**Background**

A rehabilitation research group runs exercise trials with people who have little strength in the right arm. It needs a wearable, tendon-driven exoskeleton that moves the elbow, the fingers and the thumb. It will build 20 a year for its own trials.

**Goals**

- Lift a limp forearm and hand of 1.5 kg with 0.5 kg in the palm; give at least 5 N m at the elbow with the forearm level.
- Move the elbow from 15° to 100° of bend in 3 s.
- Let a therapist set hard limits, in steps of 20° or less, up to 60° at the straight end and down to 95° at the bent end.
- Close and open the thumb and each finger separately, in 2 s each way. With a hand in place, bend each finger 90° in all and press with 5 N at its end.
- Run for 1 h at 15 W average from a carried 7.4 V supply.

**Constraints**

- Mass: 2.2 kg in all, 500 g of it on the forearm and hand.
- Anything carried on the trunk, without its lines to the arm, fits in 220 x 170 x 90 mm.
- The wearer: limb 85 mm across under 5 mm of padding, elbow to wrist 240 mm, index to little knuckle 65 mm. Finger thickness is measured for each person.
- The group's webbing is 35 mm wide for the arm and 25 mm for the shoulders.
- Whatever the electronics do, the powered drive puts no more than 6 N m into the elbow.
- Without power, the forearm with its payload takes at least 1 s to sink. The free hand can reach a stop button.
- It reads the group's sensor glove, with six analogue channels.
- Use is indoors and dry, against clothing and skin.
- The maker is a prototype workshop with milling, turning, sheet cutting and bending, several kinds of 3D printing, welding and electronics assembly. Outside suppliers offer casting, moulding, forging, extrusion, finishing and catalogue parts.

## Design

**What the elbow has to carry**

The hold I size for is with the upper arm hanging and the forearm level. The payload sits 283 mm from the elbow, so it asks 4.9 N x 0.283 m = 1.4 N m. The limb and about 450 g of device bring the total to an estimated 5.5 N m, a little over the brief's 5.

A standard-size servo gives about 3 N m steadily. Alone it would fail by a factor of two, and a larger one would still let the arm drop when the power goes. So I split the job: a spring carries most of the weight and the servo moves what is left.

**Where the motors go**

Five finger servos of 60 g weigh 300 g. On the hand, with 450 g of structure, they would make 750 g against the 500 g allowed. They go in a box on the back and pull through five sheaths.

The elbow servo stays on the upper arm, 199 mm above the joint, and works through a crank and a link. Put directly on the elbow, it would stand where the sheaths, spring and stops have to pass.

The frame is one flat bar on the outside of each half of the arm, 42 x 10 mm. A second pair on the inside would rub against the ribs. The forearm bar steps in by 11 mm beyond its hub, so both bars lie in one plane against the limb. Each bar carries two strap holders, with slots for 35 mm webbing and an inner width of 97 mm for the padded limb.

**The spring that holds the arm**

A damped gas spring of 150 N pushes on the forearm's hub, on a lever of 23.5 mm with the forearm level: 3.5 N m. Its force rises as it is squeezed, which brings this to about 3.8. At the straight stop it lies in line with the axle and gives nothing.

It stands about 22 mm off the bar's middle, so it would bow the printed bar with 150 x 22 = 3.3 N m. An aluminium stay ties the upper stud to the axle's end. If it takes all of that, it pulls with about 107 N, or 15 MPa beside its 6.2 mm hole.

**Crank, link and clutch**

The crank is 94 mm long and the link 193 mm. The linkage passes on 113% of the crank's torque near straight and 89% with the forearm level. The servo's 3 N m therefore gives 2.7 at the level elbow, and with the spring 6.5 N m before friction.

The servo can stall at 9 N m, too much for a patient's elbow. A slip clutch sits between it and the crank: a 748 N disc spring on two friction faces of 8.25 mm mean radius. 2 x 0.37 x 748 N x 8.25 mm = 4.6 N m; the nuts are set for 4.5. That is at most 5.2 N m at the elbow, on its straight stop.

At the straight stop the linkage is only 5.9 mm short of its dead centre, and printed bars could spring that far. A tail on the crank lands on a fin of the servo block first, and the clutch slips.

**An elbow hinge with movable stops**

Two 8 x 16 x 5 bearings have their centres 7 mm apart. A sideways push of 5 N at the palm makes 1.4 N m, which would be 200 N on that pair. A 79 mm acetal washer between the discs takes it with about 37 N once its 0.3 mm of play is used up.

Two dogs on the forearm's disc stop it at 8° and 112°. The therapist moves two M6 screws along rows of tapped holes, 15° apart, which bring the limits to 68° and 82°.

With no arm in the device, the gas spring would throw the forearm up as soon as the power goes. So a loose stainless pin, 5 x 50 mm on a red ribbon, locks the elbow at 75° for strapping in and out; the controller ends each session there. It goes through the forearm's disc, between the two range screws, into the floor of their track, and 75° lies within every setting of the limits. Servo and spring load it with at most (4.2 + 3.8) N m / 0.0315 m = 254 N, or 15 MPa in the track's floor. The model has its holes; the pin itself is out in use and comes with the device.

**Fingers over the wearer's own**

Each finger is a chain of segments on the back of the hand, joined by a tongue in a fork on a 3 mm pin. Thirteen rings hold the wearer's fingers. One cord under the pins closes a finger and one over them opens it. Both wind on one pulley with grooves of 6.2 and 5.6 mm radius, so one servo does both.

The controller backs a servo off at 1 N m: 1 / 0.0062 = 161 N of cord. At 0.7 N m a straight finger would press with only about 3 N at its end, 2 N too little. The braided polyethylene cord holds 900 N.

The pins lie 19.5 mm above the centres of the long fingers' base rings. With the wearer's knuckle right under the pin, a 90° bend would put the ring 19.5 mm too near that knuckle and 19.5 mm off the finger's line. Curved slides centred on the wearer's joints would cure this, but need a guide at each of 14 joints. Plain pins are lighter but shorten the stroke, too much at the four fingers' knuckles, where slides must replace them.

**Pieces for twenty a year**

Moulds make no sense for 20 sets, and the rings change with each wearer. Bars, holders, hand and servo bed are sintered PA12, which is nearly as strong in every direction and needs no supports, so pockets and cord channels come free. Seats that need a fit are reamed, drilled or tapped afterwards.

The box and its lid are large and lightly loaded, so they are filament-printed in ASA with 1.6 mm walls. The axle, studs and clutch hub are turned stainless steel; the crank and stay are laser-cut aluminium.

**The box and its lines**

The servos sit at the top in rows of three and two, the board below them and the battery across the bottom. At full pull the cords load their sheaths with 5 x 161 = 806 N. The servo bed has its own bulkhead for the sheaths' ends, so this force closes inside one piece and the box carries none of it.

Between box and upper arm each sheath has a bow of at least 300 mm, where a level reach takes 285. The sheaths then cross the inside of the elbow and end in the palm. The leads of the elbow servo and the buttons are tied alongside.

The stop button sits in a pod on the outside of the upper arm. It drops a relay that cuts all six servos.

**Assembly and service**

The bars are joined first, then holders, guide and pod. The gas spring goes in with the elbow fully bent, where it is squeezed only 3 mm; it is changed the same way. The servo block, hand, crank and link follow. The box is filled and hung on its straps, and the cords are threaded last. Each cord has its own knot in the fingertip and its own screw on the pulley, so it can be tightened or replaced alone.

**Check against the brief**

- Elbow torque: met by calculation with the upper arm hanging, 6.5 N m before friction against 5, and 5.7 when the spring has lost a fifth of its force and is due for a change. Against the arm's 5.5 that leaves only 0.2 N m for friction, so the spring must be changed sooner; at what loss has to be worked out. Missed in a level reach with the elbow nearly straight, where the spring gives almost nothing and the servo about 3.4 N m. Do your trials need it? It takes a second spring, fitted for those exercises only, that gives 3 N m near straight and fades as the elbow bends: 3.4 + 3 = 6.4 N m before friction against the arm's 5.5, with the lift to be tested.
- Elbow travel: met, 10° to 110°. At 45°/s it takes 2.2 s; a lift at that speed needs an estimated 2.9 N m of the servo's 3, to be tested.
- Hard limits: met, 68° and 82° in steps of 15°, for 60° and 95° in steps of 20°.
- Finger timing: about 0.5 s each way at the servos' 330°/s without load; with a hand in place, to be tested.
- Finger bend with a hand in place: missed. The empty finger bends 160°, but only about a third is usable, some 53°. Curved slides must replace the four fingers' knuckle pins, and lie over the knuckles, as there is no room between them; the closing cord's path, cord travel and mass have to be worked out.
- Finger force: missed at the tips of the index, middle and ring fingers when dead straight. The middle one is the weakest: 161 N x 4 mm / 98 mm = 6.6 N, about 4.4 N after sheath friction. The closing cord's new path must give it a lever of at least 4.6 mm. The finger servos have 1.6 A fuses, as 1.1 A ones wouldn't carry the 1.3 A that this pull takes. A stall's 2.3 A may pass them, so only the controller guards a blocked servo against heat; each servo must get a thermal cut-out too. That force with the knuckles' slides and the sheaths' new way, servo heat, and the servo bed under 806 N, are to be tested.
- Running time: just met with a new, full pack, 7.4 V x 2.2 Ah = 16.3 Wh, or 1.09 h at 15 W. Once the pack has lost 8% it falls short, so a larger one must be fitted.
- Mass: budgeted at 1.65 kg, with a fuller estimate of 1.9 kg; about 450 g on the forearm and hand. To be weighed. The damper, slides, latch, larger battery, cut-outs and any second spring come on top; whether the 300 g left in all, and the 50 g left on the forearm and hand, cover them has to be worked out.
- Trunk unit: met, 194 x 153 x 78 mm over adjusters and switch, within 220 x 170 x 90.
- Limb, forearm length and webbing: met, 97 mm for 95, 238 for 240, and slots of 36 and 27 for 35 and 25. The long fingers' base rings lie 49 mm further out than the middle of the strap holders, too far for a straight wrist. The wrist connector must bring the palm in by about as much, and the sheaths, which now run straight in over the bar, need a new way into it; the fit is then to be tested.
- Knuckle span: missed, 96 mm against 65. Base rings 25 and 22 mm across need 73.5 mm even when they touch. Bands 0.5 mm thick must replace them, 22 + 22 + 20.5 = 64.5 mm, and the knuckles move in; the bands' fit, with 0.5 mm to spare, and their hold are to be tested.
- Drive torque limit: 5.2 N m by calculation, clutch to be tested. With the spring, the upward sum at a level forearm can reach 7.8 N m, or 5.2 + 3 = 8.2 near straight with the second spring, less the arm's weight.
- Sinking without power: about 2 s estimated with the friction of the servo's gears, to be tested. Missed in a level reach, where it drops in less than 1 s, as the spring's damper loses its lever near straight: the elbow needs a one-way rotary damper too, whose torque and place at the hub have to be worked out.
- Stop button and glove: met, with the button 66 mm above the elbow on the arm's outside, and with six analogue inputs.
- Indoor use against clothing and skin: padding and comfort to be tested.

Other weak spots: a 30 N sideways push at a fingertip brings a knuckle near yield, so the new knuckles need a thicker section. After a slip the crank must be pushed back by hand. With no arm in the device and the pin out, the servo has to hold the spring down, and without power the forearm flies up. This hazard stays open: a latch that only a strapped-in arm frees has to be worked out. A pin left in makes the clutch slip at the start.

The model that follows isn't complete yet. The elbow's damper, the palm's new place, the sheaths' way into it, the knuckles with their slides and bands, the larger battery, the servos' cut-outs and the elbow's latch are missing and hold up its release; so does the second elbow spring, if your trials need it.

design.py (build123d, millimetres) builds the pieces and their assembly, and ends with product, the parts list, where each made piece names the folder of its shop programs. Its other words: bodies: what moves as one, the first standing still; joins: how the copies of a body hold; joints: a tree, each at 0 in the pose drawn; holds_by: the pair that keeps a setting, or hand, or load; flexible: thin and springy; stops: copies that meet at the end of a range; loops: pins that close a linkage; couples: gears, screws, belts and cables; cables: drawn only; order: each copy with the way it comes from, and how far; show: about six seconds of the product at work; stands: false if it is held, hung or bolted down; mounted: what a wall, door or bench holds; carries: the load of its use; yearly: how many are made in a year; spec: the ratings, loads, sizes and flows of such a product; drives: what moves each axis; tools: tool points with their payload. Part 1 of 4:

FILE: design.py
"""Tendon-driven elbow and hand exoskeleton for the right arm."""
import math
from collections import namedtuple
from functools import cache

from build123d import *


UP = (Align.CENTER, Align.CENTER, Align.MIN)
DOWN = (Align.CENTER, Align.CENTER, Align.MAX)
FLIP = Rot(180, 0, 0)
LEAD_IN, CHAMFER = 0.3, 0.5
PRESS, REAMED_PRESS = 0.05, 0.03  # a hole for a pin is printed under size by the first; a tight one is reamed under by the second
INSERT_L = 5  # brass heat-set inserts, 1 wider than their thread
M3_CLOSE, M3_CLEAR, M3_COARSE, M3_SINK = 3.2, 3.4, 3.6, 6.8  # ISO 273 holes, and the ISO 10642 head
M3_WASHER, M4_WASHER = (3.2, 7, 0.5), (4.3, 9, 0.8)  # ISO 7089
BUTTON_HEADS = {2.5: (4.7, 1.4, 1.5), 3: (5.7, 1.65, 2), 4: (7.6, 2.2, 2.5), 6: (10.5, 3.3, 4)}  # ISO 7380: across, high, and the key
TAPPING_PILOT = 2.3  # for 2.9 thread-forming screws
PEG_D, PEG_L, PEG_PLAY = 4, 2, 0.3  # locating pegs on printed pieces

# The arm's pieces: x along the bar toward the hand, y to the front, z outward from the bars' inner face.
ELBOW_HEIGHT = 276.8
BEND, BEND_MIN, BEND_MAX = 55, 10, 110  # elbow angle from straight: as it stands, and its limits
BAR_W, BAR_T, BAR_CORNER, BAR_EDGE = 42, 10, 10, 1.5
HUB_D = 80
UPPER_L, UPPER_NECK_R = 260, 45
FORE_L, FORE_NECK_R = 231, 25
JOGGLE = 11
JOGGLE_INNER, JOGGLE_OUTER = (54, 65), (63, 76)  # where the two ramps begin and end
SPUR_X, SPUR_L, SPUR_Y, SPUR_H = -164, 25, 28, 16  # the upper bar's spur under the sheath guide
POCKET_R = 4
UPPER_POCKETS = ((-255, -232, 32, 7.5), (-221, -197, 18, 6), (-188, -170, 28, 5), (-158, -143, 28, 5), (-123, -98, 28, 5))  # from, to, width and depth, in the bars' outer faces
FORE_POCKETS = ((108, 177, 28, 6), (182, 225, 14, 6))
HUB_POCKETS, HUB_POCKET_DEPTH = ((25.5, 50, 132, 21), (19.5, 218, 325, 9)), 7  # radius, from, to and width

# Elbow hinge
BEARING_BORE, BEARING_D, BEARING_W, BEARING_RING = 8, 16, 5, 10.6  # 688-2Z
SPACER_L, SPACER_D, SPACER_BORE = 2, 10.4, 8.2
HUB_TOP = JOGGLE + 2 * BEARING_W + SPACER_L
HOUSING_D, HOUSING_FLANGE_D, HOUSING_FLANGE_T, HOUSING_BORE, BEARING_PRESS, HOUSING_BOND = 20, 25, 2, 14, 0.01, 0.15
AXLE_FLANGE_D, AXLE_FLANGE_T, AXLE_PCD = 30, 3, 21
AXLE_THREAD, AXLE_THREAD_L, AXLE_RELIEF_D, AXLE_RELIEF_L, AXLE_START = 6, 12, 4.6, 2, 0.7
AXLE_COLLAR_L = JOGGLE - BAR_T
THRUST_D, THRUST_BORE, THRUST_T, THRUST_SUNK, THRUST_REBATE_D = 79, 73, 1.5, 0.8, 88
DOG_R, DOG_W, DOG_ARC, DOG_IN, DOG_PLAY, STOP_OVERRUN = 21.5, 8.5, 40, 4.5, 0.5, 2  # two opposite stop dogs share 28 N m, at 17 MPa

# Two range screws in the forearm's disc end in a track of the upper one. The therapist moves them to suit a stiff elbow:
# each hole takes 15 deg off the range, to 68 deg at the straight end and to 82 at the bent one
RANGE_R, RANGE_SCREW, RANGE_CORE, RANGE_STEP, RANGE_PLAY, RANGE_TRACK_DEPTH = 31.5, (6, 20), 5, 15, 0.3, 5.5
RANGE_HOMES, RANGE_STEPS, RANGE_BOSS_W, RANGE_BOSS_H = (270, 300), (4, 2), 11, 4  # the straight end's, then the bent end's
# For strapping in and out, a loose 5 x 50 pin goes between the range screws into their track's floor, and locks the elbow at this angle
LOCK_BEND, LOCK_AT, LOCK_BORE, LOCK_FLOOR = 75, 285, 5.3, 1.2

# A damped gas spring of 150 N pushes on the forearm's disc behind the axle. It carries 3.8 of the 5.5 N m of a level, limp forearm with its payload,
# and nothing when the elbow is straight. Without power it holds that forearm, or lets it down with the payload in 2 s
GAS_L, GAS_STROKE, GAS_ROD, GAS_TUBE, GAS_BODY = 145, 40, 6, 15, 70
GAS_PIN, GAS_EYE, GAS_T, GAS_END = 6.1, 12, 6, 16
GAS_SPAN, GAS_ARM = 134.5, 23.5  # from the axle to the upper bar's stud, and to the forearm's: the eyes work between 111 and 142 apart
STUD_D, STUD_L, STUD_HOLLOW, STUD_FIT, STUD_PLAY, STUD_THREAD = 10, 11, (7, 8), 0.15, 0.5, 4
STUD_FLOOR, STUD_BOSS_D = 13, 16
STUD_TOP = STUD_FLOOR + STUD_L + GAS_T + STUD_PLAY
GAS_Z = STUD_TOP - (GAS_T + STUD_PLAY) / 2
STAY_W, STAY_T, STAY_PLAY, STAY_SPACER = 12, 1.21, 0.2, (4.3, 8, 5)  # the stay ties the upper stud to the axle, so that the spring doesn't bow the bar
STAY_Z = STUD_TOP + STAY_SPACER[2]
AXLE_SLEEVE_L = STAY_Z - HUB_TOP
AXLE_JOURNAL_END = STAY_Z - BAR_T - AXLE_RELIEF_L  # from the flange's outer face; the sleeve clamps the inner rings

# Strap holders
HOLDER_L, HOLDER_R, HOLDER_WALL, HOLDER_LIFT = 48, 51.5, 3, 1
HOLDER_ARC = (-25, 68)  # from the middle of the bar: toward the front, and round behind the limb
HOLDER_PAD_L, HOLDER_FLOOR, HOLDER_POCKET_L, HOLDER_POCKET_Y = 34, 2.4, 24, 19
HOLDER_EDGE, HOLDER_RIB, HOLDER_HEAD_ROOM = 0.8, (2.4, 1), (5.4, 7.6)  # the rib runs between a pocket's two screws
STRAP_SLOT_AT, STRAP_SLOT_L, STRAP_SLOT_W = 51.5, 36, 5.5  # takes webbing to 35
PAD_SLOT_X, PAD_SLOT_W, PAD_SLOTS = 18.5, 2.8, ((-16.5, 8), (36.5, 10))  # angle and length of the slots for a pad's ties
UPPER_HOLDERS, UPPER_PATTERN = (-208.5, -77), (17, 27)
FORE_HOLDERS, FORE_PATTERN = (96, 204), (13, 22)
HOLDER_PEG_PITCH, HOLDER_PEG_SLIDE = 16, 1  # one peg locates in a hole, the other clocks in a slot so much longer than wide
HOLDER_SCREW_CLEAR = 3.1  # M2.5, ISO 273 coarse
BACKING_L, BACKING_Y, BACKING_T = 46, 24, 6  # a crescent behind the shell, so thick at the strap's slot: 140 N on the shell's end give 26 MPa

# Standard servo: case 40.4 x 20, ear holes 49.5 x 10, 25-tooth spline of 5.9 with an M3 screw
SERVO_L, SERVO_W, SERVO_EARS, SERVO_EAR_T, SERVO_HOLES, SERVO_HOLE = 40.4, 20, 54.5, 2.5, (49.5, 10), 4.4
SERVO_MID = -10.1  # middle of the case from the output
SERVO_SPLINE, SERVO_TEETH, SERVO_SPLINE_L, SPLINE_PLAY = 5.9, 25, 3.8, 0.02
SERVO_DOWN, SERVO_UP, SERVO_COLLAR = 26.7, 10, 1.6  # case below and above the ears' underside, collar round the output
SERVO_LEAD_UP, SERVO_WIRE = 4, 1.3  # the lead above the case's bottom, and one wire of a finger servo's
BOOT, ELBOW_WIRE = (3, 5, 3), 1.5  # the elbow servo's lead leaves the output's end of its case through a rubber boot
HORN_D, HORN_T, HORN_HUB_D, HORN_HUB_L, HORN_PCD, HORN_CAP = 20, 2.5, 9, 2, 14, 1.2
HORN_SCREW_ROOM = 6.2
HORN_FACE = SERVO_UP + SERVO_COLLAR + SERVO_SPLINE_L + HORN_CAP  # above the underside of the servo's ears

# Elbow drive
CRANK_AT = (-199, 37)
EARS_Z = 21.5
BLOCK_L, BLOCK_W, BLOCK_Z = 44.4, 24, (-7, 26)
BLOCK_LUG_T, NUT_BAR_T, NUT_BAR_W = 2.5, 8.5, 6.5
FOOT_T, FOOT_Y, FOOT_SCREWS, GUSSET_T, GUSSET_TOP = 5, -15, (32, 20), 2, 21
FOOT_WINDOW = 20
CRANK_L, CRANK_T, CRANK_ROOT_D, CRANK_EYE_D = 94, 4.76, 23, 11
LINK_L, LINK_D, LINK_THREAD, LINK_PITCH, LINK_THREAD_L = 193, 4, 3, 0.5, 13  # a tube that buckles at 540 N, 5 times what the clutch passes
JAM_NUT, LINK_START = (5.5, 1.5), 15.5  # the tube begins so far from each ball
LUG_PIN, LUG_R, LUG_X, LUG_T, LUG_EDGE = (86, 22), 6, (74, 98), 5.5, 0.8
LUG_TOP_Y, LUG_BORE, BUSH_BORE, BUSH_FLANGE_D, BUSH_FLANGE_T = 12, 6, 3.1, 9, 1.5
LUG_WINDOW = (-18, 9, 12, 20)  # from and to in y, and in z

# Crank stop: a tail on the crank lands on a fin of the servo block, so that the servo can't spring crank and link through their dead centre
CRANK_STOP = 12  # the crank's angle from the bar there, a little past the elbow's straight stop
TAIL_L, TAIL_W, TAIL_R, TAIL_ANGLE = 18, 8, 2, 270 - CRANK_STOP
FIN_T, FIN_ROOT_L, FIN_TOP_L = 5, 20, 6

# The link's eyes are stock M3 rod ends, so that a tilt of the bars doesn't bend it; they are 12 across where plain heads would be 8
END_D = 3  # bore in the ball (H7)
END_TH = 3  # thread
END_PITCH = 0.5  # thread pitch
END_B = 6  # ball width
END_C = 4.5  # eye width
END_HEAD = 12  # eye diameter
END_BALL = 7.94  # ball diameter
END_H = 27  # ball's centre to the end of the stud
END_TL = 15  # thread length

# Slip clutch: a disc spring presses two linings on the crank with 750 N. It slips at 4.5 N m, or less as the nuts are set, which is 25 N at the wrist's holder.
# After a slip the crank is pushed back to its place with the servo centred
CLUTCH_D, CLUTCH_FLANGE_T, CLUTCH_BOSS_D, CLUTCH_BOSS_L, CLUTCH_BORE, CLUTCH_FIT, LINING_T = 22, 2, 9, 1.5, 11, 0.05, 1
CLUTCH_THREAD, CLUTCH_PITCH, CLUTCH_FLATS, CLUTCH_RELIEF_D, CLUTCH_RELIEF_L = 10, 0.75, 8, 8.8, 1.3
CLUTCH_JOURNAL_END, CLUTCH_TOP, CLUTCH_WELL_D, CLUTCH_WEB = 5.4, 13.5, 5.8, 2  # above the crank's underside
CLUTCH_WASHER_T, CLUTCH_KEY_PLAY, CLUTCH_NUT = 1.9, 0.15, (12, 2)
DISC_D, DISC_BORE, DISC_T, DISC_FREE, DISC_FITTED = 20, 10.2, 0.8, 1.35, 0.95  # DIN 2093 B 20

# Sheaths and their guides, from the thumb's to the little finger's
SHEATH_D, SHEATH_BORE, CORD_D = 5, 5.6, 0.8
GUIDE_L, GUIDE_Y, GUIDE_TOP, GUIDE_SHEATH_Z = 31, 33, 31, 26
GUIDE_YS = [17 - 7 * k for k in range(5)]
GUIDE_BACK, GUIDE_SHELF_Z, GUIDE_FOOT_Y, GUIDE_WINDOWS = -34.5, 21.5, -11, ((-8, 18, 13, 21), (22.5, 30.5, 19, 28.5))
GUIDE_SCREW_YS, GUIDE_PEG_Y, GUIDE_FLOOR = GUIDE_YS[1::2], GUIDE_YS[2], 3
LUG_SHEATH_YS, LUG_SHEATH_Z = [8.5 - 6.2 * k for k in range(5)], 25
WRIST_YS = (14.5, 8, 1.5, -5, -16)
WRIST_FOOT_X, WRIST_BLOCK_X, WRIST_FOOT_T, WRIST_BRIDGE_T, WRIST_BRIDGE_W = (179, 228), (194, 214), 3, 9, 24
WRIST_SCREWS = [(x, y) for x in (185, 222) for y in (-16, 16)]
WRIST_WELL, WRIST_POCKET = (11, 18, 14), ((3, -3), (18, -3), (32, 9), (15, 19), (3, 17))

# Button pod, on the outside of the upper arm, where the wearer's free hand falls
POD_AT, POD, POD_Z, POD_WALL, POD_FLOOR, POD_CORNER = (-76, -46.5), (48, 32, 40), 14, 1.6, 2, 4
POD_FOOT_L, POD_FOOT_Y, POD_SCREW_Y, POD_SCREW_PITCH, POD_KNEE, POD_HEEL = 40, 0, -6, 30, 6, 12
POD_BOSS_D, POD_BOSS_L, POD_LID_SCREWS = 6, 12, (-3.5, 12.5)
STOP_X, START_X = 10, -12.5
LEAD_D, POD_LEAD_AT, GUIDE_LEAD_AT = 3.6, (-38.5, 35), (-29.5, GUIDE_SHEATH_Z)  # the round leads of the pod and the elbow servo; y and z where the first leaves the pod, and in the guide

# The hand's pieces: x from the wrist edge toward the fingers, y to the thumb, z from the palm's middle to the back.
PALM_X, PALM_Z, PALM_T, PALM_EDGE, PALM_SEAM_Z = 238, 16, 20, 1.5, 0
PALM_SCREWS, PALM_SCREW_GRIP = ((13, -10), (8, 25), (40, 9)), 7
SOCKET_L, SOCKET_D, CHANNEL_W, CHANNEL_OVER, CHANNEL_R = 8, 5.4, 2.4, 1, 4
BOLT_D, BOLT_PLAY, BOLT_BORE, BOLT_HEAD_D, BOLT_HEAD_H, BOLT_RIM = 8, 0.2, 8.2, 15, 5, 2
BOLT_GROOVE_AT, BOLT_GROOVE_D, BOLT_GROOVE_W, BOLT_CENTRE_D, SET_SCREW_L = 4, 6.8, 3.4, 2.5, 6
Hinge = namedtuple("Hinge", "place span wall head length")  # x toward the fingers, y along the bolt from one cheek of the notch
OUTER_HINGE = Hinge(Pos(15, -34) * Rot(0, 0, -47), 68.5, 9, -7.5, 80)
THUMB_HINGE = Hinge(Pos(48, 42.5) * Rot(0, 0, 95), 33, 9.5, 48, 55)
KNUCKLE_R, KNUCKLE_PLAY, WINDOW_X, WINDOW_WEB = 8, 0.4, 5.5, 3
ROOT_WINDOWS = {"little": (6, 29.5), "ring": (40.5, 59.5), "thumb": (5.5, 27.5)}
ROOT_SPLIT = 35.3  # between the little and the ring finger's blocks
ROOT_RANGE = {"thumb": 30, "ring": 10, "little": 12}
OVER_BOLT = (BOLT_D + CORD_D) / 2  # the cords' lever at a hinge bolt
HAND_POCKET_DEPTH, HAND_POCKET_R = 17, 1
HAND_POCKETS = {  # in the back, beside the cords' channels
    "palm": [((58.5, 40.5), (75, 52), (58.5, 50.5)), ((52.5, 27), (61, 27.5), (71.5, 24.5), (71.5, 40), (58, 31))],
    "thumb": [((19.5, 48.5), (27, 49), (30.5, 57), (35, 64.5), (26, 70)), ((34.5, 50), (43.5, 50.5), (43, 57), (41, 61))],
    "ring": [((48.5, -13), (53, -9), (60.5, -16.5), (64, -23))],
    "little": [((26, -35.5), (32, -29.5), (57, -45), (25, -38.5)), ((37, -24), (44, -17.5), (60, -38))],
}

Size = namedtuple("Size", "diameters neck reach tongue arm back pin middle end tip middle_ring end_ring ranges bores")
# diameters at the base, the outer pins and the tip cap; first pin from its knuckle's face; forks past their pins;
# tongue width; the closing and the opening cord's lever; pin length; lengths of the outer segments; rings from the pins before them;
# each joint's bend up to its heel; each segment's ring bore, for an adult's fingers (ISO 8653 sizes 50 to 75)
LONG = Size((16.6, 16.4, 15.6, 15.2), 9, 6.5, 7, 4, 5.5, 14, 21.5, 14, 19.5, 10, 11, (90, 40, 30), (21, 18, 16))
SMALL = Size((14, 13.8, 13.4, 13), 8, 5.5, 5.5, 3.4, 4.5, 12, 17, 11, 15, None, 8.25, (90, 40, 30), (18, None, 16))
THICK = Size((21.5, 19.6, 19.6, 19.2), 11.5, 8, 9, 5.5, 7, 18, None, 14.5, 24.5, None, 11.25, (60, 30), (24, 21))
Finger = namedtuple("Finger", "at angle size base ring")
FINGERS = {
    "thumb": Finger((46.3, 75), 57, THICK, 33, 19),
    "index": Finger((91.5, 48.3), 7.5, LONG, 39, 20),
    "middle": Finger((94.5, 17.2), 3, LONG, 43, 23),
    "ring": Finger((89.5, -17.5), -5.5, LONG, 34, 16),
    "little": Finger((75, -46.4), -18, SMALL, 30, 16),
}
CHANNELS = {  # the cords' ways through the palm, and through the root blocks
    "thumb": [(16, 17), (24, 24), (27, 31)],
    "index": [(20, 11), (48, 27), (56, 34), (72, 45)],
    "middle": [(22, 4), (50, 21), (60, 24), (67, 22.5), (78, 17)],
    "ring": [(25, -2), (35, 2.5), (41, 3)],
    "little": [(15, -16), (20, -17)],
}
ROOT_CHANNELS = {"thumb": [(30, 46), (34, 56)], "ring": [(53, -4), (63, -13.5), (72, -15.8)], "little": [(31.5, -24.5), (56, -40)]}
PIN_D, PIN_BORE, PIN_SPOT_D, FORK_PLAY, FLOOR_PLAY, NOSE_PLAY, HEEL_INSET = 3, 3.2, 4.4, 0.25, 0.2, 0.6, 0.5
CORD_BORE, CORD_SLIT, CORD_MOUTH_R, KNOT_BORE = 2, 2, 1.5, 1.2
FORK_RELIEF = {LONG: (60, 45), SMALL: (55, 42), THICK: (50, 50)}  # the forks' undersides fall away so far
CAP_SPIGOT_L, CAP_WALL, CAP_FLAT, CAP_WINDOW, BOND_LINE = 3, 1.4, 1, (6.5, 3.6), 0.2
# The rings are printed to the wearer's measure, wide enough to slide on the finger, and bonded in by two prongs that hold 300 N
RING_SIZES = {"Thumb ring": 24, "Base ring": 21, "Middle ring": 18, "End ring": 16}  # bores to suit the wearer
RING_WALL, RING_W, RING_SUNK, RING_EDGE = 2, 3, 1.3, 0.4
RING_ROOTS = {24: 5, 21: 4.5, 18: 4.2, 16: 3.5}  # by its bore, a ring widens to this at its root, for the drag of the finger in it
PRONG_W, PRONG_PITCH, PRONG_L = 2.4, 6.6, 5.5  # past the ring's crown
SEAM, SEAM_INSET, THUMB_SEAMS = 0.4, 2, (5, 11, 27)  # fine lines round the segments; on the middle ones they lie either side of the fork's floor

# The box's pieces: x toward the sheaths, y up, z from the wearer's back to the lid.
BOX_AT = (90, -123, ELBOW_HEIGHT + 259)
BOX_W, BOX_H, BOX_D, BOX_BEVEL, BOX_WALL = 138, 194, 69, 14, 1.6
LID_T, LID_LIP = 4, 2
POST_D = 8.5
LID_SCREWS = [(side * x, y) for x, y in ((58.5, 86.5), (63.5, -73)) for side in (-1, 1)]  # the lower two leave the battery's ends free
# Two shoulder straps of 25, each round a bar in the top wall and one in the bottom wall, clear of the sheaths
HARNESS_SLOT, HARNESS_BAR, HARNESS_PAD, HARNESS_X, HARNESS_ZS = (27, 3), 7, 2.4, 28, (14, 53)
VENT, VENT_PITCH, VENTS_AT = (2.5, 24), 7, ((-38, -42), (-32, 66))  # in low, out high
BED_Z, BED_T, BED_RAIL, BED_Y = 30, 3, (7, 8), 35
BED_OUTLINE = ((-65, -16.5), (56, -16.5), (56, 79), (48.5, 86.5), (-42, 86.5), (-51.5, 77), (-65, 77))
BED_SCREWS = [(x, BED_Y + side * y) for x, y in ((-37, 44), (51, 42)) for side in (-1, 1)]
BED_RIB_T, BED_RIB_PITCH, BED_RIB_END = 4.5, 30, (19.5, 14)  # the ribs carry the cords' pull, and end in a block so long and wide under the bulkhead
BED_WINDOWS = ((-37, BED_Y, 36, 19), *[(24, BED_Y + side * 22.5, 38, 5) for side in (-1, 1)])  # middle and size
BED_RIB = ((-64, -8), (-40, -12), (0, -12), (12, -18), (50, -18), (66, -8), (66, 11), (12, 11), (0, 5), (-64, 5))
BULKHEAD_X, BULKHEAD_T, BULKHEAD_W, BULKHEAD_H, BULKHEAD_KNEE = BOX_W / 2 - BOX_WALL, 10, 70, 30, 11
SERVO_AT = {name: (x, BED_Y + y) for name, x, y in (("thumb", 9, 39), ("index", -47, 29), ("middle", 9, 0), ("ring", -47, -29), ("little", 9, -39))}
PULLEY_D, PULLEY_T, PULLEY_SKIRT, PULLEY_GROOVES, ANCHOR_D = 23.5, 16, 1, (5.5, 8.5), 1.6
PULLEY_RS = (6.2, 5.6)  # of the closing and the opening cord, in the ratio of their travels in a finger, which take nearly the servo's half turn
PULLEY_FLOOR, PULLEY_POCKET = 3, (5.8, 3.2)  # under the horn's screw, and round an ISO 4762 M3 head
CORD_GUIDE_T, CORD_EYE_D, CORD_EYE_R = 5, 2.4, 2.2
CORD_GUIDE_SCREWS = [(BULKHEAD_X - BULKHEAD_T / 2, BED_Y + side * 31) for side in (-1, 1)]
ADJUSTERS = [(BED_Y + 11.5 * (2 - k), 46 if k % 2 else 54) for k in range(5)]  # y and z in the side wall
ADJUSTER_THREAD, ADJUSTER_L, ADJUSTER_HEAD_D, ADJUSTER_HEAD_L, ADJUSTER_BORE, ADJUSTER_OUT = 5, 16, 9, 9, 2.4, 5.5
ADJUSTER_RELIEF_D, ADJUSTER_RELIEF_L, ADJUSTER_SOCKET, ADJUSTER_CLEAR, ADJUSTER_INSERT_L = 3.9, 1.6, (5.2, 7), 5.5, 6
BATTERY, BATTERY_AT = (105, 17, 34), (-1.5, -86.2)  # its leads leave the +x end, and it can swell 2 into the foam on its broad face
CLAMP_SCREW_X, CLAMP_SCREW_Y, CLAMP_L, CLAMP_T = 30, -71.4, 72, 4
FOAM, FOAM_CORNER, FOAM_SQUEEZED = (50, 15, 6), 2, 4
REGULATOR, REGULATOR_EARS, REGULATOR_HOLES, REGULATOR_AT = (42, 24, 14), 55, 49, (-37, BED_Y)
BOARD, BOARD_CORNER, BOARD_T, BOARD_AT = (124, 50), 2, 1.6, (0, -41, 7)
BOARD_SCREWS = [(x, y) for x in (-57.5, 0, 57.5) for y in (-20.5, 20.5)]
SOCKETS = {  # first pad on the board, and the pitch along x
    "battery": (20.8, -18, -7.2), "regulator": (-50, -18, 5.08), "elbow": (-41, 0, 3.96), "switch": (46, -20.5, 2.5),
    "stop": (52.5, -13, 2.5), "start": (46.34, 19.5, 2), "charger": (28.6, -20.5, 2.5), "sensors": (28.7, -11.5, 2.5),
    **{name: (-51.5 + 9 * k, 17, 2.54) for k, name in enumerate(("index", "ring", "thumb", "middle", "little"))},
}
PANEL_Z, GRIP_Y, GRIP_ZS, SENSOR_Y, CHARGER_Y, SWITCH_AT = 52, -8, (55, 40), -32, -56, (34, -70)

# Rocker switch
SWITCH_L = 21  # rim length, in front of the panel
SWITCH_W = 15  # rim width
SWITCH_RIM = 2  # rim thickness
SWITCH_CUT_L = 19.2  # cut-out length
SWITCH_CUT_W = 13  # cut-out width
SWITCH_PANEL_MIN = 0.8  # thinnest panel
SWITCH_PANEL_MAX = 2.5  # thickest panel
SWITCH_DEPTH = 12.5  # body depth behind the panel's front, without the tabs
SWITCH_TILT = 10  # tilt of the rocker to either side
SWITCH_TAB_W = 4.8  # width of the push-on tabs
SWITCH_TAB_L = 7.5  # length of the tabs
SWITCH_TABS = [[0, 0], [7, 0]]  # tabs' places, x and y

# Stop button
STOP_D = 16  # threaded body in the hole
STOP_COLLAR = 20  # collar diameter
STOP_COLLAR_H = 5  # collar height
STOP_HEAD = 30  # mushroom head diameter
STOP_HEAD_H = 14  # head height
STOP_RISE = 27  # head's top above the panel, without a key
STOP_TRAVEL = 4  # travel to the latch
STOP_KEY_D = 0  # lock barrel in the head, 0 for twist release
STOP_PANEL = 2  # panel thickness that it is drawn for
STOP_MAX_PANEL = 3.5  # thickest panel
STOP_NUT = 20  # fixing ring diameter
STOP_NUT_H = 4  # fixing ring height
STOP_DEEP = 28  # depth behind the panel's front, without solder tabs
STOP_BLOCK_W = 8.8  # width of one contact block
STOP_BLOCK_L = 17.8  # length of the contact blocks
STOP_BLOCKS = 2  # contact blocks side by side
STOP_SCREW = 0  # head of a terminal screw, turned from behind (0: solder tabs)
STOP_TERM_W = 2.8  # solder tab's width (0: screw terminals)
STOP_TERM_T = 0.5  # solder tab's thickness
STOP_TERM_L = 6  # solder tab's length

# Start button
START_BARREL = 12  # barrel thread, major diameter
START_HEAD = 14  # head diameter
START_HEAD_H = 1.5  # head height
START_BUTTON = 9  # button diameter
START_RAISE = 2  # how far the button stands above the head
START_TRAVEL = 1.5  # button travel
START_THREAD_L = 12  # threaded length behind the panel's front
START_DEPTH = 18  # depth behind the panel's front, without the tabs
START_TABS = [[-2.5, 0], [2.5, 0]]  # tabs' places, x and y
START_TAB_L = 5  # tab length
START_NUT = 14  # nut across flats
START_NUT_H = 3  # nut height

# Panel sockets
Socket = namedtuple("Socket", "ring middle circle thread front flange flange_t back cup length inside nut")
# pins on their circle and in its middle; that circle; the thread, of pitch 1, and its length from the panel's back; the flange;
# from the panel's back to the insert's end; solder cups; length overall; bore for the plug; nut across flats
SENSOR_SOCKET = Socket(7, 1, 7.6, 16, 11.5, 19, 2.5, 7.5, 4.5, 23.5, 13.2, 18)  # GX16-8
CHARGER_SOCKET = Socket(4, 0, 5.4, 12, 9.5, 15, 2, 6.5, 3.5, 19.5, 9.6, 14)  # GX12-4: no common adapter's plug fits it
SOCKET_PIN_D, SOCKET_NUT_T, SOCKET_PANEL = 1, 2, 2

# Strain relief of the two round leads
GRIP_HOLE = 8  # panel hole, diameter
GRIP_FLATS = 7.3  # panel hole, across its two flats
GRIP_PANEL = 1.6  # thickest panel; the thinnest is 0.8
GRIP_HEAD = 11  # head, largest width
GRIP_HEAD_T = 4.8  # head stands out from the panel
GRIP_LENGTH = 12  # length in all
GRIP_CORD_W = 3.8  # cord width
GRIP_CORD_H = 3.8  # cord height; equal to the width if round


def spot(place, x=0, y=0):
    """Where a point of a placed frame lies, in plan."""
    point = (place * Pos(x, y)).position
    return point.X, point.Y


def linkage(bend):
    """Directions of the crank and the link in the upper bar's frame, at that elbow angle."""
    pin = Vector(spot(Rot(0, 0, bend), *LUG_PIN))
    span = pin - Vector(CRANK_AT)
    crank = math.atan2(span.Y, span.X) + math.acos((CRANK_L**2 + span.length**2 - LINK_L**2) / (2 * CRANK_L * span.length))
    link = span - CRANK_L * Vector(math.cos(crank), math.sin(crank))
    return math.degrees(crank), math.degrees(math.atan2(link.Y, link.X))


CRANK_ANGLE, LINK_ANGLE = linkage(BEND)
CRANK_Z = EARS_Z + HORN_FACE
ELBOW_LEAD_Z = EARS_Z - SERVO_DOWN + SERVO_LEAD_UP
LINK_Z = CRANK_Z - END_B / 2
LUG_TOP = LINK_Z - END_B / 2 - BUSH_FLANGE_T
CLUTCH_WASHER_Z = CRANK_T + LINING_T
CLUTCH_NUT_Z = CLUTCH_WASHER_Z + CLUTCH_WASHER_T + DISC_FITTED
STRAIGHT_STOP, BENT_STOP = BEND_MIN - STOP_OVERRUN, BEND_MAX + STOP_OVERRUN
UPPER_STUD, FORE_STUD = Rot(0, 0, STRAIGHT_STOP) * Pos(-GAS_SPAN, 0), Pos(-GAS_ARM, 0)  # in line with the axle at the straight stop
RANGE_HOLES = [Rot(0, 0, home + side * RANGE_STEP * k) * Pos(RANGE_R, 0) for home, steps, side in zip(RANGE_HOMES, RANGE_STEPS, (-1, 1)) for k in range(steps + 1)]
RANGE_TOP = JOGGLE + BAR_T + RANGE_BOSS_H
LOCK_HOLE = Rot(0, 0, LOCK_AT) * Pos(RANGE_R, 0)
KNUCKLES = {name: Pos(*f.at) * Rot(0, 0, f.angle) for name, f in FINGERS.items()}
ROOT_HINGES = {"thumb": THUMB_HINGE, "ring": OUTER_HINGE, "little": OUTER_HINGE}
HORN_HOLES = PolarLocations(HORN_PCD / 2, 4).locations
PULLEY_SCREWS = GridLocations(0, HORN_PCD, 1, 2).locations
AXLE_SCREWS = PolarLocations(AXLE_PCD / 2, 4, 45).locations
EAR_HOLES = [Pos(SERVO_MID, 0) * at for at in GridLocations(*SERVO_HOLES, 2, 2).locations]
FOOT_MID = Pos(SERVO_MID, FOOT_Y + FOOT_SCREWS[1] / 2 + 7 - CRANK_AT[1])
FOOT_HOLES = [FOOT_MID * at for at in GridLocations(*FOOT_SCREWS, 2, 2).locations]
SERVO_PLACES = {name: Pos(*at, BED_Z) * Rot(0, 0, 180) for name, at in SERVO_AT.items()}
LID_HOLES = [Pos(*at) for at in LID_SCREWS]
POD_PEG = Pos(0, POD_SCREW_Y - POD_AT[1])
POD_HOLES = [POD_PEG * at for at in GridLocations(POD_SCREW_PITCH, 0, 2, 1).locations]
POD_LID_HOLES = [Pos(POD_LID_SCREWS[0], side * POD_LID_SCREWS[1]) for side in (-1, 1)]
POD_GRIP = Pos(-POD[0] / 2, POD_LEAD_AT[0] - POD_AT[1], POD_LEAD_AT[1] - POD_Z) * Rot(0, -90, 0)
CLAMP_Z = BOX_WALL + BATTERY[2] + FOAM_SQUEEZED
BATTERY_RIB_Y = BATTERY_AT[1] + BATTERY[1] / 2 + FOAM_SQUEEZED


def gas_line(bend):
    """From the upper bar's stud to the forearm's, at that elbow angle."""
    return Vector(spot(Rot(0, 0, bend) * FORE_STUD)) - Vector(spot(UPPER_STUD))


def side_wall(y, z):
    """A frame on the outside of the box's sheath wall, z outward."""
    return Pos(BOX_W / 2, y, z) * Rot(0, 90, 0)


def holder_screws(xs, pattern):
    return [Pos(x, 0) * at for x in xs for at in GridLocations(*pattern, 2, 2).locations]


# ---- Features that several pieces share

@cache
def bore(d, depth, lead=LEAD_IN):
    """A hole down from z = 0, with a chamfered mouth."""
    with BuildPart() as hole:
        with BuildSketch(Plane.XZ):
            Polygon((0, 0), (0, -depth), (d / 2, -depth), (d / 2, -lead), (d / 2 + lead, 0), align=None)
        revolve(axis=Axis.Z)
    return hole.part


def insert_hole(thread):
    return bore(thread + 1, INSERT_L + 1.5)


@cache
def sunk_hole(depth, d=M3_CLEAR):
    """Clearance for a countersunk M3 screw, down from z = 0."""
    return bore(d, depth, (M3_SINK - d) / 2)


@cache
def sheath_way(length):
    """A bore for one sheath along x, flared at both ends."""
    r, flare = SHEATH_BORE / 2, 0.2
    with BuildPart() as way:
        with BuildSketch():
            Polygon((0, 0), (length, 0), (length, r + flare), (length - 2, r), (2, r), (0, r + flare), align=None)
        revolve(axis=Axis.X)
    return way.part


def bar_outline(length, neck_r):
    """A bar along x from its hub; length is signed."""
    with BuildSketch() as outline:
        Circle(HUB_D / 2)
        with Locations((length / 2, 0)):
            Rectangle(abs(length), BAR_W)
        fillet([v for v in outline.vertices() if abs(abs(v.Y) - BAR_W / 2) < 0.01 and abs(v.X) < HUB_D], neck_r)
        fillet([v for v in outline.vertices() if abs(v.X - length) < 0.01], BAR_CORNER)
    return outline.sketch


def bar_pocket(start, end, width, depth):
    """Lightens a bar between two places along it"""
    with BuildPart() as pocket:
        with BuildSketch(Plane.XY.offset(BAR_T)):
            with Locations(((start + end) / 2, 0)):
                RectangleRounded(end - start, width, POCKET_R)
        extrude(amount=-depth)
    return pocket.part


def arc_slot(r, start, end, width, depth):
    """Round-ended, about the elbow between two angles, down from z = 0."""
    with BuildPart() as slot:
        with BuildSketch():
            with BuildLine(mode=Mode.PRIVATE):
                path = CenterArc((0, 0), r, start, end - start)
            SlotArc(path, width)
        extrude(amount=depth, dir=(0, 0, -1))
    return slot.part


def window(x, length, y0, y1, z0, z1):
    """Lightens a block along the bar, from x on"""
    with BuildPart() as opening:
        with BuildSketch(Plane.YZ.offset(x)):
            with Locations(((y0 + y1) / 2, (z0 + z1) / 2)):
                RectangleRounded(y1 - y0, z1 - z0, 2)
        extrude(amount=length)
    return opening.part


def stud_boss(base):
    """Stands on z = base, and ends just under the stud's shoulder"""
    with BuildPart() as boss:
        with Locations((0, 0, base)):
            Cylinder(STUD_BOSS_D / 2, STUD_FLOOR + STUD_L - CHAMFER - base, align=UP)
    return boss.part


def stud_seat():
    """The stud is bonded in"""
    with BuildPart() as seat:
        with Locations((0, 0, STUD_FLOOR + STUD_L - CHAMFER)):
            add(bore(STUD_D + 2 * HOUSING_BOND, STUD_L - CHAMFER))
    return seat.part


def dogs(start, arc, play):
    """Two opposite sectors about the elbow, between the discs and down into the upper one."""
    with BuildPart() as sectors:
        for turn in (start, start + 180):
            with BuildSketch(Plane(Rot(0, 0, turn) * Pos(DOG_R, 0, JOGGLE) * Rot(90, 0, 0))):
                Rectangle(DOG_W + 2 * play, JOGGLE - BAR_T + DOG_IN + play, align=(Align.CENTER, Align.MAX))
            revolve(axis=Axis.Z, revolution_arc=arc)
        if not play:
            chamfer(sectors.edges().group_by(Axis.Z)[0], LEAD_IN)
    return sectors.part


@cache
def peg_slot(width, depth):
    """Along x and down from z = 0, with a chamfered mouth"""
    with BuildPart() as slot:
        with BuildSketch():
            SlotCenterToCenter(HOLDER_PEG_SLIDE, width + 2 * LEAD_IN)
        extrude(amount=-LEAD_IN, taper=45)
        with BuildSketch():
            SlotCenterToCenter(HOLDER_PEG_SLIDE, width)
        extrude(amount=-depth)
    return slot.part


def holder_seats(xs, pattern):
    """Insert holes in a bar's inner face, and a hole and a slot for each holder's pegs."""
    with BuildPart() as holes:
        with Locations(*[at * FLIP for at in holder_screws(xs, pattern)]):
            add(insert_hole(2.5))
        for side, seat in ((-1, bore), (1, peg_slot)):
            with Locations(*[Pos(x + side * HOLDER_PEG_PITCH / 2, 0) * FLIP for x in xs]):
                add(seat(PEG_D + PEG_PLAY, PEG_L + 0.5))
    return holes.part


# ---- Arm

def make_upper_bar():
    with BuildPart() as bar:
        extrude(bar_outline(-UPPER_L, UPPER_NECK_R), amount=BAR_T)
        chamfer(bar.faces().sort_by(Axis.Z)[0].edges(), BAR_EDGE)
        with Locations((SPUR_X, SPUR_Y / 2, 0)):
            Box(SPUR_L, SPUR_Y, BAR_T, align=UP)
        with Locations((SPUR_X, (BAR_W / 2 + SPUR_Y) / 2, 0)):
            Box(SPUR_L, SPUR_Y - BAR_W / 2, SPUR_H, align=UP)
        add(holder_seats(UPPER_HOLDERS, UPPER_PATTERN), mode=Mode.SUBTRACT)
        add([bar_pocket(*pocket) for pocket in UPPER_POCKETS], mode=Mode.SUBTRACT)
        with Locations(UPPER_STUD):
            add(stud_boss(BAR_T))
            add(stud_seat(), mode=Mode.SUBTRACT)
        with Locations((0, 0, BAR_T)):  # seats of the axle, the servo block, the guide and the button pod
            add(bore(AXLE_FLANGE_D + 0.3, AXLE_FLANGE_T, 0.5), mode=Mode.SUBTRACT)
            with Locations(*[Pos(0, 0, -AXLE_FLANGE_T) * at for at in AXLE_SCREWS]):
                add(bore(4, 5.6), mode=Mode.SUBTRACT)
            with Locations(*[Pos(*CRANK_AT) * at for at in FOOT_HOLES], *[Pos(SPUR_X, y) for y in GUIDE_SCREW_YS], *[Pos(*POD_AT) * at for at in POD_HOLES]):
                add(insert_hole(3), mode=Mode.SUBTRACT)
            with Locations((SPUR_X, GUIDE_PEG_Y), Pos(*POD_AT) * POD_PEG):
                add(bore(PEG_D + PEG_PLAY, PEG_L + 0.5), mode=Mode.SUBTRACT)
        with BuildSketch(Plane.XY.offset(BAR_T)):  # rebate of the thrust washer
            Circle(THRUST_REBATE_D / 2)
            Circle(THRUST_BORE / 2 - 0.3, mode=Mode.SUBTRACT)
        extrude(amount=-THRUST_SUNK, mode=Mode.SUBTRACT)
        tracks = dogs(STRAIGHT_STOP - DOG_ARC / 2, BENT_STOP - STRAIGHT_STOP + DOG_ARC, DOG_PLAY)
        add(tracks, mode=Mode.SUBTRACT)  # they end just past the drive's limits
        with Locations((0, 0, BAR_T)):  # the range screws' track
            add(arc_slot(RANGE_R, RANGE_HOMES[0] + STRAIGHT_STOP, RANGE_HOMES[1] + BENT_STOP, RANGE_SCREW[0] + 2 * RANGE_PLAY, RANGE_TRACK_DEPTH), mode=Mode.SUBTRACT)
            with Locations(Rot(0, 0, LOCK_BEND) * LOCK_HOLE):  # blind, so that the pin can't reach the wearer
                Cylinder(LOCK_BORE / 2, BAR_T - LOCK_FLOOR, align=DOWN, mode=Mode.SUBTRACT)
    return bar.part


def link_lug():
    with BuildPart() as lug:
        with BuildSketch(Plane.XY.offset(LUG_TOP)):
            with BuildLine():
                CenterArc(LUG_PIN, LUG_R, 0, 360)
                Polyline((LUG_X[0], LUG_TOP_Y + 2), (LUG_X[0], LUG_TOP_Y), (LUG_X[1], LUG_TOP_Y), (LUG_X[1], LUG_TOP_Y + 2))
            make_hull()
        extrude(amount=-LUG_T)
        chamfer(lug.faces().sort_by(Axis.Z)[0].edges().filter_by_position(Axis.Y, LUG_TOP_Y + 2, BAR_W), LUG_EDGE)
    return lug.part


def make_forearm_bar():
    ends = -HUB_D, FORE_L + 10
    with BuildPart() as bar:
        extrude(bar_outline(FORE_L, FORE_NECK_R), amount=BAR_T + JOGGLE)
        chamfer(bar.faces().sort_by(Axis.Z)[0].edges(), BAR_EDGE)
        with BuildSketch(Plane.XZ) as joggle:
            Polygon((ends[0], JOGGLE), (JOGGLE_INNER[0], JOGGLE), (JOGGLE_INNER[1], 0), (ends[1], 0), (ends[1], BAR_T),
                    (JOGGLE_OUTER[1], BAR_T), (JOGGLE_OUTER[0], BAR_T + JOGGLE), (ends[0], BAR_T + JOGGLE), align=None)
            fillet([v for v in joggle.vertices() if 0 < v.X < JOGGLE_OUTER[1] - 1], 4)
        extrude(amount=HUB_D, both=True, mode=Mode.INTERSECT)
        with BuildSketch(Plane.YZ.offset(LUG_X[0])):  # the lug stands on a block that guides the sheaths
            Polygon((-BAR_W / 2, BAR_T - 1), (BAR_W / 2, BAR_T - 1), (BAR_W / 2, BAR_T), (LUG_TOP_Y + 1, LUG_TOP - LUG_T), (LUG_TOP_Y + 1, LUG_TOP), (-BAR_W / 2, LUG_TOP), align=None)
        extrude(amount=LUG_X[1] - LUG_X[0])
        add(window(LUG_X[0], LUG_X[1] - LUG_X[0], *LUG_WINDOW), mode=Mode.SUBTRACT)
        with Locations((*LUG_PIN, BAR_T + 2)):
            Cylinder(LUG_R + 1, LUG_TOP, align=UP, mode=Mode.SUBTRACT)  # room for the link's nut
        add(link_lug())
        with Locations((*LUG_PIN, LUG_TOP)):
            add(bore(LUG_BORE - PRESS, LUG_T), mode=Mode.SUBTRACT)
        with Locations(*[(LUG_X[0], y, LUG_SHEATH_Z) for y in LUG_SHEATH_YS]):
            add(sheath_way(LUG_X[1] - LUG_X[0]), mode=Mode.SUBTRACT)
        with Locations((0, 0, JOGGLE + BAR_T)):  # the bearing housing is bonded in
            add(bore(HOUSING_D + 2 * HOUSING_BOND, BAR_T, CHAMFER), mode=Mode.SUBTRACT)
            add([arc_slot(*pocket, HUB_POCKET_DEPTH) for pocket in HUB_POCKETS], mode=Mode.SUBTRACT)
        add([bar_pocket(*pocket) for pocket in FORE_POCKETS], mode=Mode.SUBTRACT)
        add(dogs(-DOG_ARC / 2, DOG_ARC, 0))
        with Locations(FORE_STUD):
            add(stud_boss(JOGGLE + BAR_T))
            add(stud_seat(), mode=Mode.SUBTRACT)
        with Locations((0, 0, RANGE_TOP)):  # printed at the core size, and tapped M6 for the range screws
            add(arc_slot(RANGE_R, RANGE_HOMES[0] - RANGE_STEP * RANGE_STEPS[0], RANGE_HOMES[1] + RANGE_STEP * RANGE_STEPS[1], RANGE_BOSS_W, RANGE_BOSS_H))
            with Locations(*RANGE_HOLES):
                Cylinder(RANGE_CORE / 2, RANGE_TOP - JOGGLE, align=DOWN, mode=Mode.SUBTRACT)
            with Locations(LOCK_HOLE):
                Cylinder(LOCK_BORE / 2, RANGE_TOP - JOGGLE, align=DOWN, mode=Mode.SUBTRACT)
        add(holder_seats(FORE_HOLDERS, FORE_PATTERN), mode=Mode.SUBTRACT)
        with Locations(*[(x, y, BAR_T) for x, y in WRIST_SCREWS]):
            add(insert_hole(3), mode=Mode.SUBTRACT)
    return bar.part


def make_elbow_axle():
    """A stub on a flange, z = 0 on the flange's outer face"""
    r, flange_r, thread_r, end = BEARING_BORE / 2, AXLE_FLANGE_D / 2, AXLE_THREAD / 2, AXLE_JOURNAL_END + AXLE_THREAD_L
    with BuildPart() as axle:
        with BuildSketch(Plane.XZ):
            Polygon((0, -AXLE_FLANGE_T), (flange_r - CHAMFER, -AXLE_FLANGE_T), (flange_r, CHAMFER - AXLE_FLANGE_T), (flange_r, 0), (SPACER_D / 2, 0),
                    (SPACER_D / 2, AXLE_COLLAR_L), (r, AXLE_COLLAR_L), (r, AXLE_JOURNAL_END - CHAMFER), (r - CHAMFER, AXLE_JOURNAL_END),
                    (AXLE_RELIEF_D / 2, AXLE_JOURNAL_END), (AXLE_RELIEF_D / 2, AXLE_JOURNAL_END + AXLE_RELIEF_L),
                    (thread_r, AXLE_JOURNAL_END + AXLE_RELIEF_L), (thread_r, end - AXLE_START), (thread_r - AXLE_START, end), (0, end), align=None)
        revolve(axis=Axis.Z)
        with Locations(*AXLE_SCREWS):
            add(sunk_hole(AXLE_FLANGE_T), mode=Mode.SUBTRACT)
    return axle.part


def make_bearing_housing():
    """Two turned seats, with a shoulder between them as long as the inner rings' spacer; z = 0 on the hub's inner face"""
    length = HUB_TOP - JOGGLE
    with BuildPart() as housing:
        Cylinder(HOUSING_D / 2, length, align=UP)
        chamfer(housing.edges().group_by(Axis.Z)[0], LEAD_IN)
        with Locations((0, 0, length)):
            Cylinder(HOUSING_FLANGE_D / 2, HOUSING_FLANGE_T, align=DOWN)
        Hole(HOUSING_BORE / 2)
        with Locations(Pos(0, 0, length), FLIP):
            add(bore(BEARING_D - BEARING_PRESS, BEARING_W), mode=Mode.SUBTRACT)
    return housing.part


def axle_spacer(length):
    with BuildPart() as spacer:
        Cylinder(SPACER_D / 2, length, align=UP)
        Hole(SPACER_BORE / 2)
    return spacer.part


def make_bearing_spacer():
    """Between the two inner rings"""
    return axle_spacer(SPACER_L)


def make_axle_sleeve():
    """Between the outer bearing and the stay"""
    return axle_spacer(AXLE_SLEEVE_L)


def make_spring_stud():
    """A hollow shank on z = 0, and a greased journal for the gas spring's eye, tapped through"""
    r, journal_r, top = STUD_D / 2, (GAS_PIN - STUD_FIT) / 2, STUD_TOP - STUD_FLOOR
    with BuildPart() as stud:
        with BuildSketch(Plane.XZ):
            Polygon((0, 0), (r - LEAD_IN, 0), (r, LEAD_IN), (r, STUD_L), (journal_r, STUD_L), (journal_r, top - LEAD_IN), (journal_r - LEAD_IN, top), (0, top), align=None)
        revolve(axis=Axis.Z)
        Cylinder(STUD_HOLLOW[0] / 2, STUD_HOLLOW[1], align=UP, mode=Mode.SUBTRACT)
        Hole(STUD_THREAD / 2)
    return stud.part


def make_spring_stay():
    """From the axle, at the origin, to the upper bar's stud"""
    with BuildPart() as stay:
        with BuildSketch():
            with Locations((-GAS_SPAN / 2, 0)):
                SlotCenterToCenter(GAS_SPAN, STAY_W)
        extrude(amount=STAY_T)
        Hole((AXLE_THREAD + STAY_PLAY) / 2)
        with Locations((-GAS_SPAN, 0)):
            Hole((STUD_THREAD + STAY_PLAY) / 2)
    return stay.part

def make_thrust_washer():
    """Takes the arm's sideways lean between the two discs"""
    with BuildPart() as washer:
        with BuildSketch():
            Circle(THRUST_D / 2)
            Circle(THRUST_BORE / 2, mode=Mode.SUBTRACT)
        extrude(amount=THRUST_T)
    return washer.part


def strap_holder(pattern):
    centre = Pos(0, 0, -HOLDER_LIFT - HOLDER_R)
    on_shell = lambda angle: centre * Rot(angle, 0, 0) * Pos(0, 0, HOLDER_R - HOLDER_WALL / 2)
    in_section = lambda angle, thick: spot(Pos(0, -HOLDER_LIFT - HOLDER_R) * Rot(0, 0, angle), 0, HOLDER_R - HOLDER_WALL + thick)
    pocket_y = (pattern[1] - HOLDER_HEAD_ROOM[1]) / 2
    with BuildPart() as shell:
        with BuildSketch(Plane(on_shell(HOLDER_ARC[0]) * Rot(90, 0, 0))):
            Rectangle(HOLDER_L, HOLDER_WALL)
        revolve(axis=Axis(centre.position, (1, 0, 0)), revolution_arc=HOLDER_ARC[1] - HOLDER_ARC[0])
        chamfer(shell.faces().filter_by(GeomType.CYLINDER).sort_by(SortBy.AREA)[0].edges(), HOLDER_EDGE)
    with BuildPart() as holder:
        Box(HOLDER_PAD_L, BAR_W - 1, 6, align=DOWN)
        with BuildSketch(Plane.YZ):
            with BuildLine():
                back = ThreePointArc((-BACKING_Y, -HOLDER_LIFT / 2), in_section(STRAP_SLOT_AT, BACKING_T), in_section(HOLDER_ARC[1] - 1, HOLDER_WALL - 0.5))
                Polyline(back @ 1, in_section(0, 0), (0, -HOLDER_LIFT / 2), back @ 0)
            make_face()
        extrude(amount=BACKING_L / 2, both=True)
        with Locations(centre * Rot(0, 90, 0)):
            Cylinder(HOLDER_R - 1, HOLDER_L, mode=Mode.SUBTRACT)
        add(shell.part)
        with BuildSketch(Plane(on_shell(STRAP_SLOT_AT))):
            RectangleRounded(STRAP_SLOT_L, STRAP_SLOT_W, 2)
        extrude(amount=HOLDER_WALL, both=True, mode=Mode.SUBTRACT)
        with BuildSketch(Plane(on_shell(STRAP_SLOT_AT)).offset(HOLDER_WALL / 2 - 0.5)):  # it is wider in the backing, where the strap turns
            RectangleRounded(STRAP_SLOT_L, STRAP_SLOT_W + BACKING_T / 2, 2)
        extrude(amount=BACKING_T, mode=Mode.SUBTRACT)
        for angle, length in PAD_SLOTS:
            with BuildSketch(Plane(on_shell(angle))):
                with GridLocations(2 * PAD_SLOT_X, 0, 2, 1):
                    SlotOverall(length, PAD_SLOT_W, rotation=90)
            extrude(amount=2 * BACKING_T, both=True, mode=Mode.SUBTRACT)
        with BuildSketch(Plane.XY.offset(-HOLDER_FLOOR)):  # pockets that keep the button heads 1 or more off the skin
            with GridLocations(0, pocket_y + HOLDER_POCKET_Y, 1, 2):
                RectangleRounded(HOLDER_POCKET_L, HOLDER_POCKET_Y - pocket_y, 0.8)
        extrude(amount=-8, mode=Mode.SUBTRACT)
        with BuildSketch(Plane.XY.offset(-HOLDER_FLOOR)):
            with GridLocations(0, pattern[1], 1, 2):
                Rectangle(pattern[0] - HOLDER_HEAD_ROOM[0], HOLDER_RIB[0])
        extrude(amount=-HOLDER_RIB[1])
        with GridLocations(*pattern, 2, 2):
            Cylinder(HOLDER_SCREW_CLEAR / 2, HOLDER_FLOOR, align=DOWN, mode=Mode.SUBTRACT)
        with GridLocations(HOLDER_PEG_PITCH, 0, 2, 1):
            Cylinder(PEG_D / 2, PEG_L, align=UP)
        chamfer(holder.edges().group_by(Axis.Z)[-1], LEAD_IN)
    return holder.part


def make_upper_holder():
    return strap_holder(UPPER_PATTERN)


def make_forearm_holder():
    return strap_holder(FORE_PATTERN)


def make_servo_block():
    """A cup round the elbow servo on a foot behind the bar; x = y = 0 on the servo's output."""
    wall, bar_edge, foot_end = 1 - BLOCK_W / 2, BAR_W / 2 - CRANK_AT[1], FOOT_Y - CRANK_AT[1]
    with BuildPart() as block:
        with Locations((SERVO_MID, 0, BLOCK_Z[0])):
            Box(BLOCK_L, BLOCK_W, BLOCK_Z[1] - BLOCK_Z[0], align=UP)
        chamfer(block.edges().filter_by(Axis.Z), 0.5)
        with BuildSketch(Plane.XY.offset(EARS_Z)):  # lugs under the servo's ears
            with Locations((SERVO_MID, 0)):
                RectangleRounded(SERVO_EARS + 2, SERVO_W, 3)
        extrude(amount=-BLOCK_LUG_T)
        with BuildSketch(Plane.YZ.offset(SERVO_MID)):  # the foot, and a neck that just clears the bar's edge
            Polygon((wall, BAR_T / 2), (wall, GUSSET_TOP), (bar_edge, GUSSET_TOP), (bar_edge - FOOT_T, BAR_T + FOOT_T), (foot_end, BAR_T + FOOT_T),
                    (foot_end, BAR_T), (bar_edge + PEG_PLAY, BAR_T), (bar_edge + PEG_PLAY, BAR_T / 2), align=None)
        extrude(amount=(BLOCK_L - 1) / 2, both=True)
        for side in (-1, 1):  # gussets
            with BuildSketch(Plane.YZ.offset(SERVO_MID + side * (BLOCK_L - 1 - GUSSET_T) / 2)):
                Polygon((bar_edge, BAR_T + 1), (bar_edge, GUSSET_TOP), (bar_edge - 22, BAR_T + FOOT_T), (bar_edge - 22, BAR_T + 1), align=None)
            extrude(amount=GUSSET_T / 2, both=True)
        with BuildSketch(Plane.XZ.offset(BLOCK_W / 2)):  # the fin that stops the crank's tail
            with Locations((-TAIL_W / 2, 0)):
                Polygon((0, BAR_T + FOOT_T), (0, CRANK_Z + CRANK_T), (-FIN_TOP_L, CRANK_Z + CRANK_T), (-FIN_ROOT_L, BAR_T + FOOT_T), align=None)
        extrude(amount=FIN_T)
        with BuildSketch(Plane.XY.offset(BAR_T)):  # lightens the foot between its screws
            with Locations(FOOT_MID):
                RectangleRounded(FOOT_WINDOW, FOOT_WINDOW, POCKET_R)
        extrude(amount=FOOT_T, mode=Mode.SUBTRACT)
        with Locations((SERVO_MID, 0, EARS_Z - SERVO_DOWN - 0.2)):
            Box(SERVO_L + 0.5, SERVO_W + 0.5, 2 * SERVO_DOWN, align=UP, mode=Mode.SUBTRACT)
        with Locations((SERVO_MID, 0, EARS_Z)):
            Box(SERVO_EARS + 2, SERVO_W + 0.5, SERVO_DOWN, align=UP, mode=Mode.SUBTRACT)
        with Locations((SERVO_MID + SERVO_L / 2, 0, ELBOW_LEAD_Z - BOOT[2] / 2 - 1)):  # the lead and its boot go down this slot
            Box(2 * (BOOT[0] + PEG_PLAY), BOOT[1] + 2 * PEG_PLAY, 2 * SERVO_DOWN, align=UP, mode=Mode.SUBTRACT)
        with Locations(*[Pos(0, 0, EARS_Z) * at for at in EAR_HOLES]):
            Cylinder(M3_CLEAR / 2, BLOCK_LUG_T, align=DOWN, mode=Mode.SUBTRACT)
        with Locations(*[Pos(0, 0, BAR_T + FOOT_T) * at for at in FOOT_HOLES]):
            add(sunk_hole(FOOT_T), mode=Mode.SUBTRACT)
    return block.part


def make_nut_bar():
    """Takes one ear's two screws; its flat side lies against the block at -x."""
    back = (BLOCK_L - SERVO_HOLES[0]) / 2
    with BuildPart() as bar:
        with BuildSketch() as outline:
            with Locations((back + NUT_BAR_W / 2, 0)):
                Rectangle(NUT_BAR_W, SERVO_W + 2)
            fillet(outline.vertices().group_by(Axis.X)[-1], 4)
        extrude(amount=-NUT_BAR_T)
        with GridLocations(0, SERVO_HOLES[1], 1, 2):
            add(bore(TAPPING_PILOT, NUT_BAR_T - 0.9), mode=Mode.SUBTRACT)
    return bar.part


def make_sheath_guide():
    with BuildPart() as guide:
        with BuildSketch(Plane.YZ):
            Polygon((GUIDE_FOOT_Y, BAR_T), (BAR_W / 2 - 0.2, BAR_T), (BAR_W / 2 - 0.2, SPUR_H + 0.2), (GUIDE_Y, SPUR_H + 0.2), (GUIDE_Y, GUIDE_TOP),
                    (GUIDE_BACK, GUIDE_TOP), (GUIDE_BACK, GUIDE_SHELF_Z), (GUIDE_FOOT_Y, GUIDE_SHELF_Z), align=None)
        extrude(amount=GUIDE_L / 2, both=True)
        chamfer(guide.faces().sort_by(Axis.Z)[-1].edges(), 0.8)
        add([window(-GUIDE_L / 2, GUIDE_L, *sizes) for sizes in GUIDE_WINDOWS], mode=Mode.SUBTRACT)
        with Locations(*[(-GUIDE_L / 2, y, GUIDE_SHEATH_Z) for y in GUIDE_YS]):
            add(sheath_way(GUIDE_L), mode=Mode.SUBTRACT)
        with Locations((-GUIDE_L / 2, *GUIDE_LEAD_AT)):  # the button pod's lead
            add(sheath_way(GUIDE_L), mode=Mode.SUBTRACT)
        with Locations(*[(0, y, BAR_T + GUIDE_FLOOR) for y in GUIDE_SCREW_YS]):  # the screws lie under two sheaths
            Cylinder(3.2, GUIDE_TOP, align=UP, mode=Mode.SUBTRACT)
            Cylinder(M3_CLEAR / 2, GUIDE_FLOOR, align=DOWN, mode=Mode.SUBTRACT)
        with Locations((0, GUIDE_PEG_Y, BAR_T)):
            Cylinder(PEG_D / 2, PEG_L, align=DOWN)
        chamfer(guide.edges().group_by(Axis.Z)[0], LEAD_IN)
    return guide.part


def grip_hole():
    """For a strain relief in a wall that lies below z = 0; the wall is thinned for the bushing's catch"""
    with BuildPart() as hole:
        with BuildSketch():
            Circle(GRIP_HOLE / 2)
            Rectangle(GRIP_HOLE, GRIP_FLATS, mode=Mode.INTERSECT)
        extrude(amount=-GRIP_PANEL)
        with Locations((0, 0, -GRIP_PANEL)):
            Cone(GRIP_HEAD / 2 + 1, GRIP_HEAD / 2, 1, align=DOWN)
    return hole.part


def pod_outline(inset=0):
    with BuildSketch() as outline:
        RectangleRounded(POD[0] - 2 * inset, POD[1] - 2 * inset, POD_CORNER - inset)
    return outline.sketch
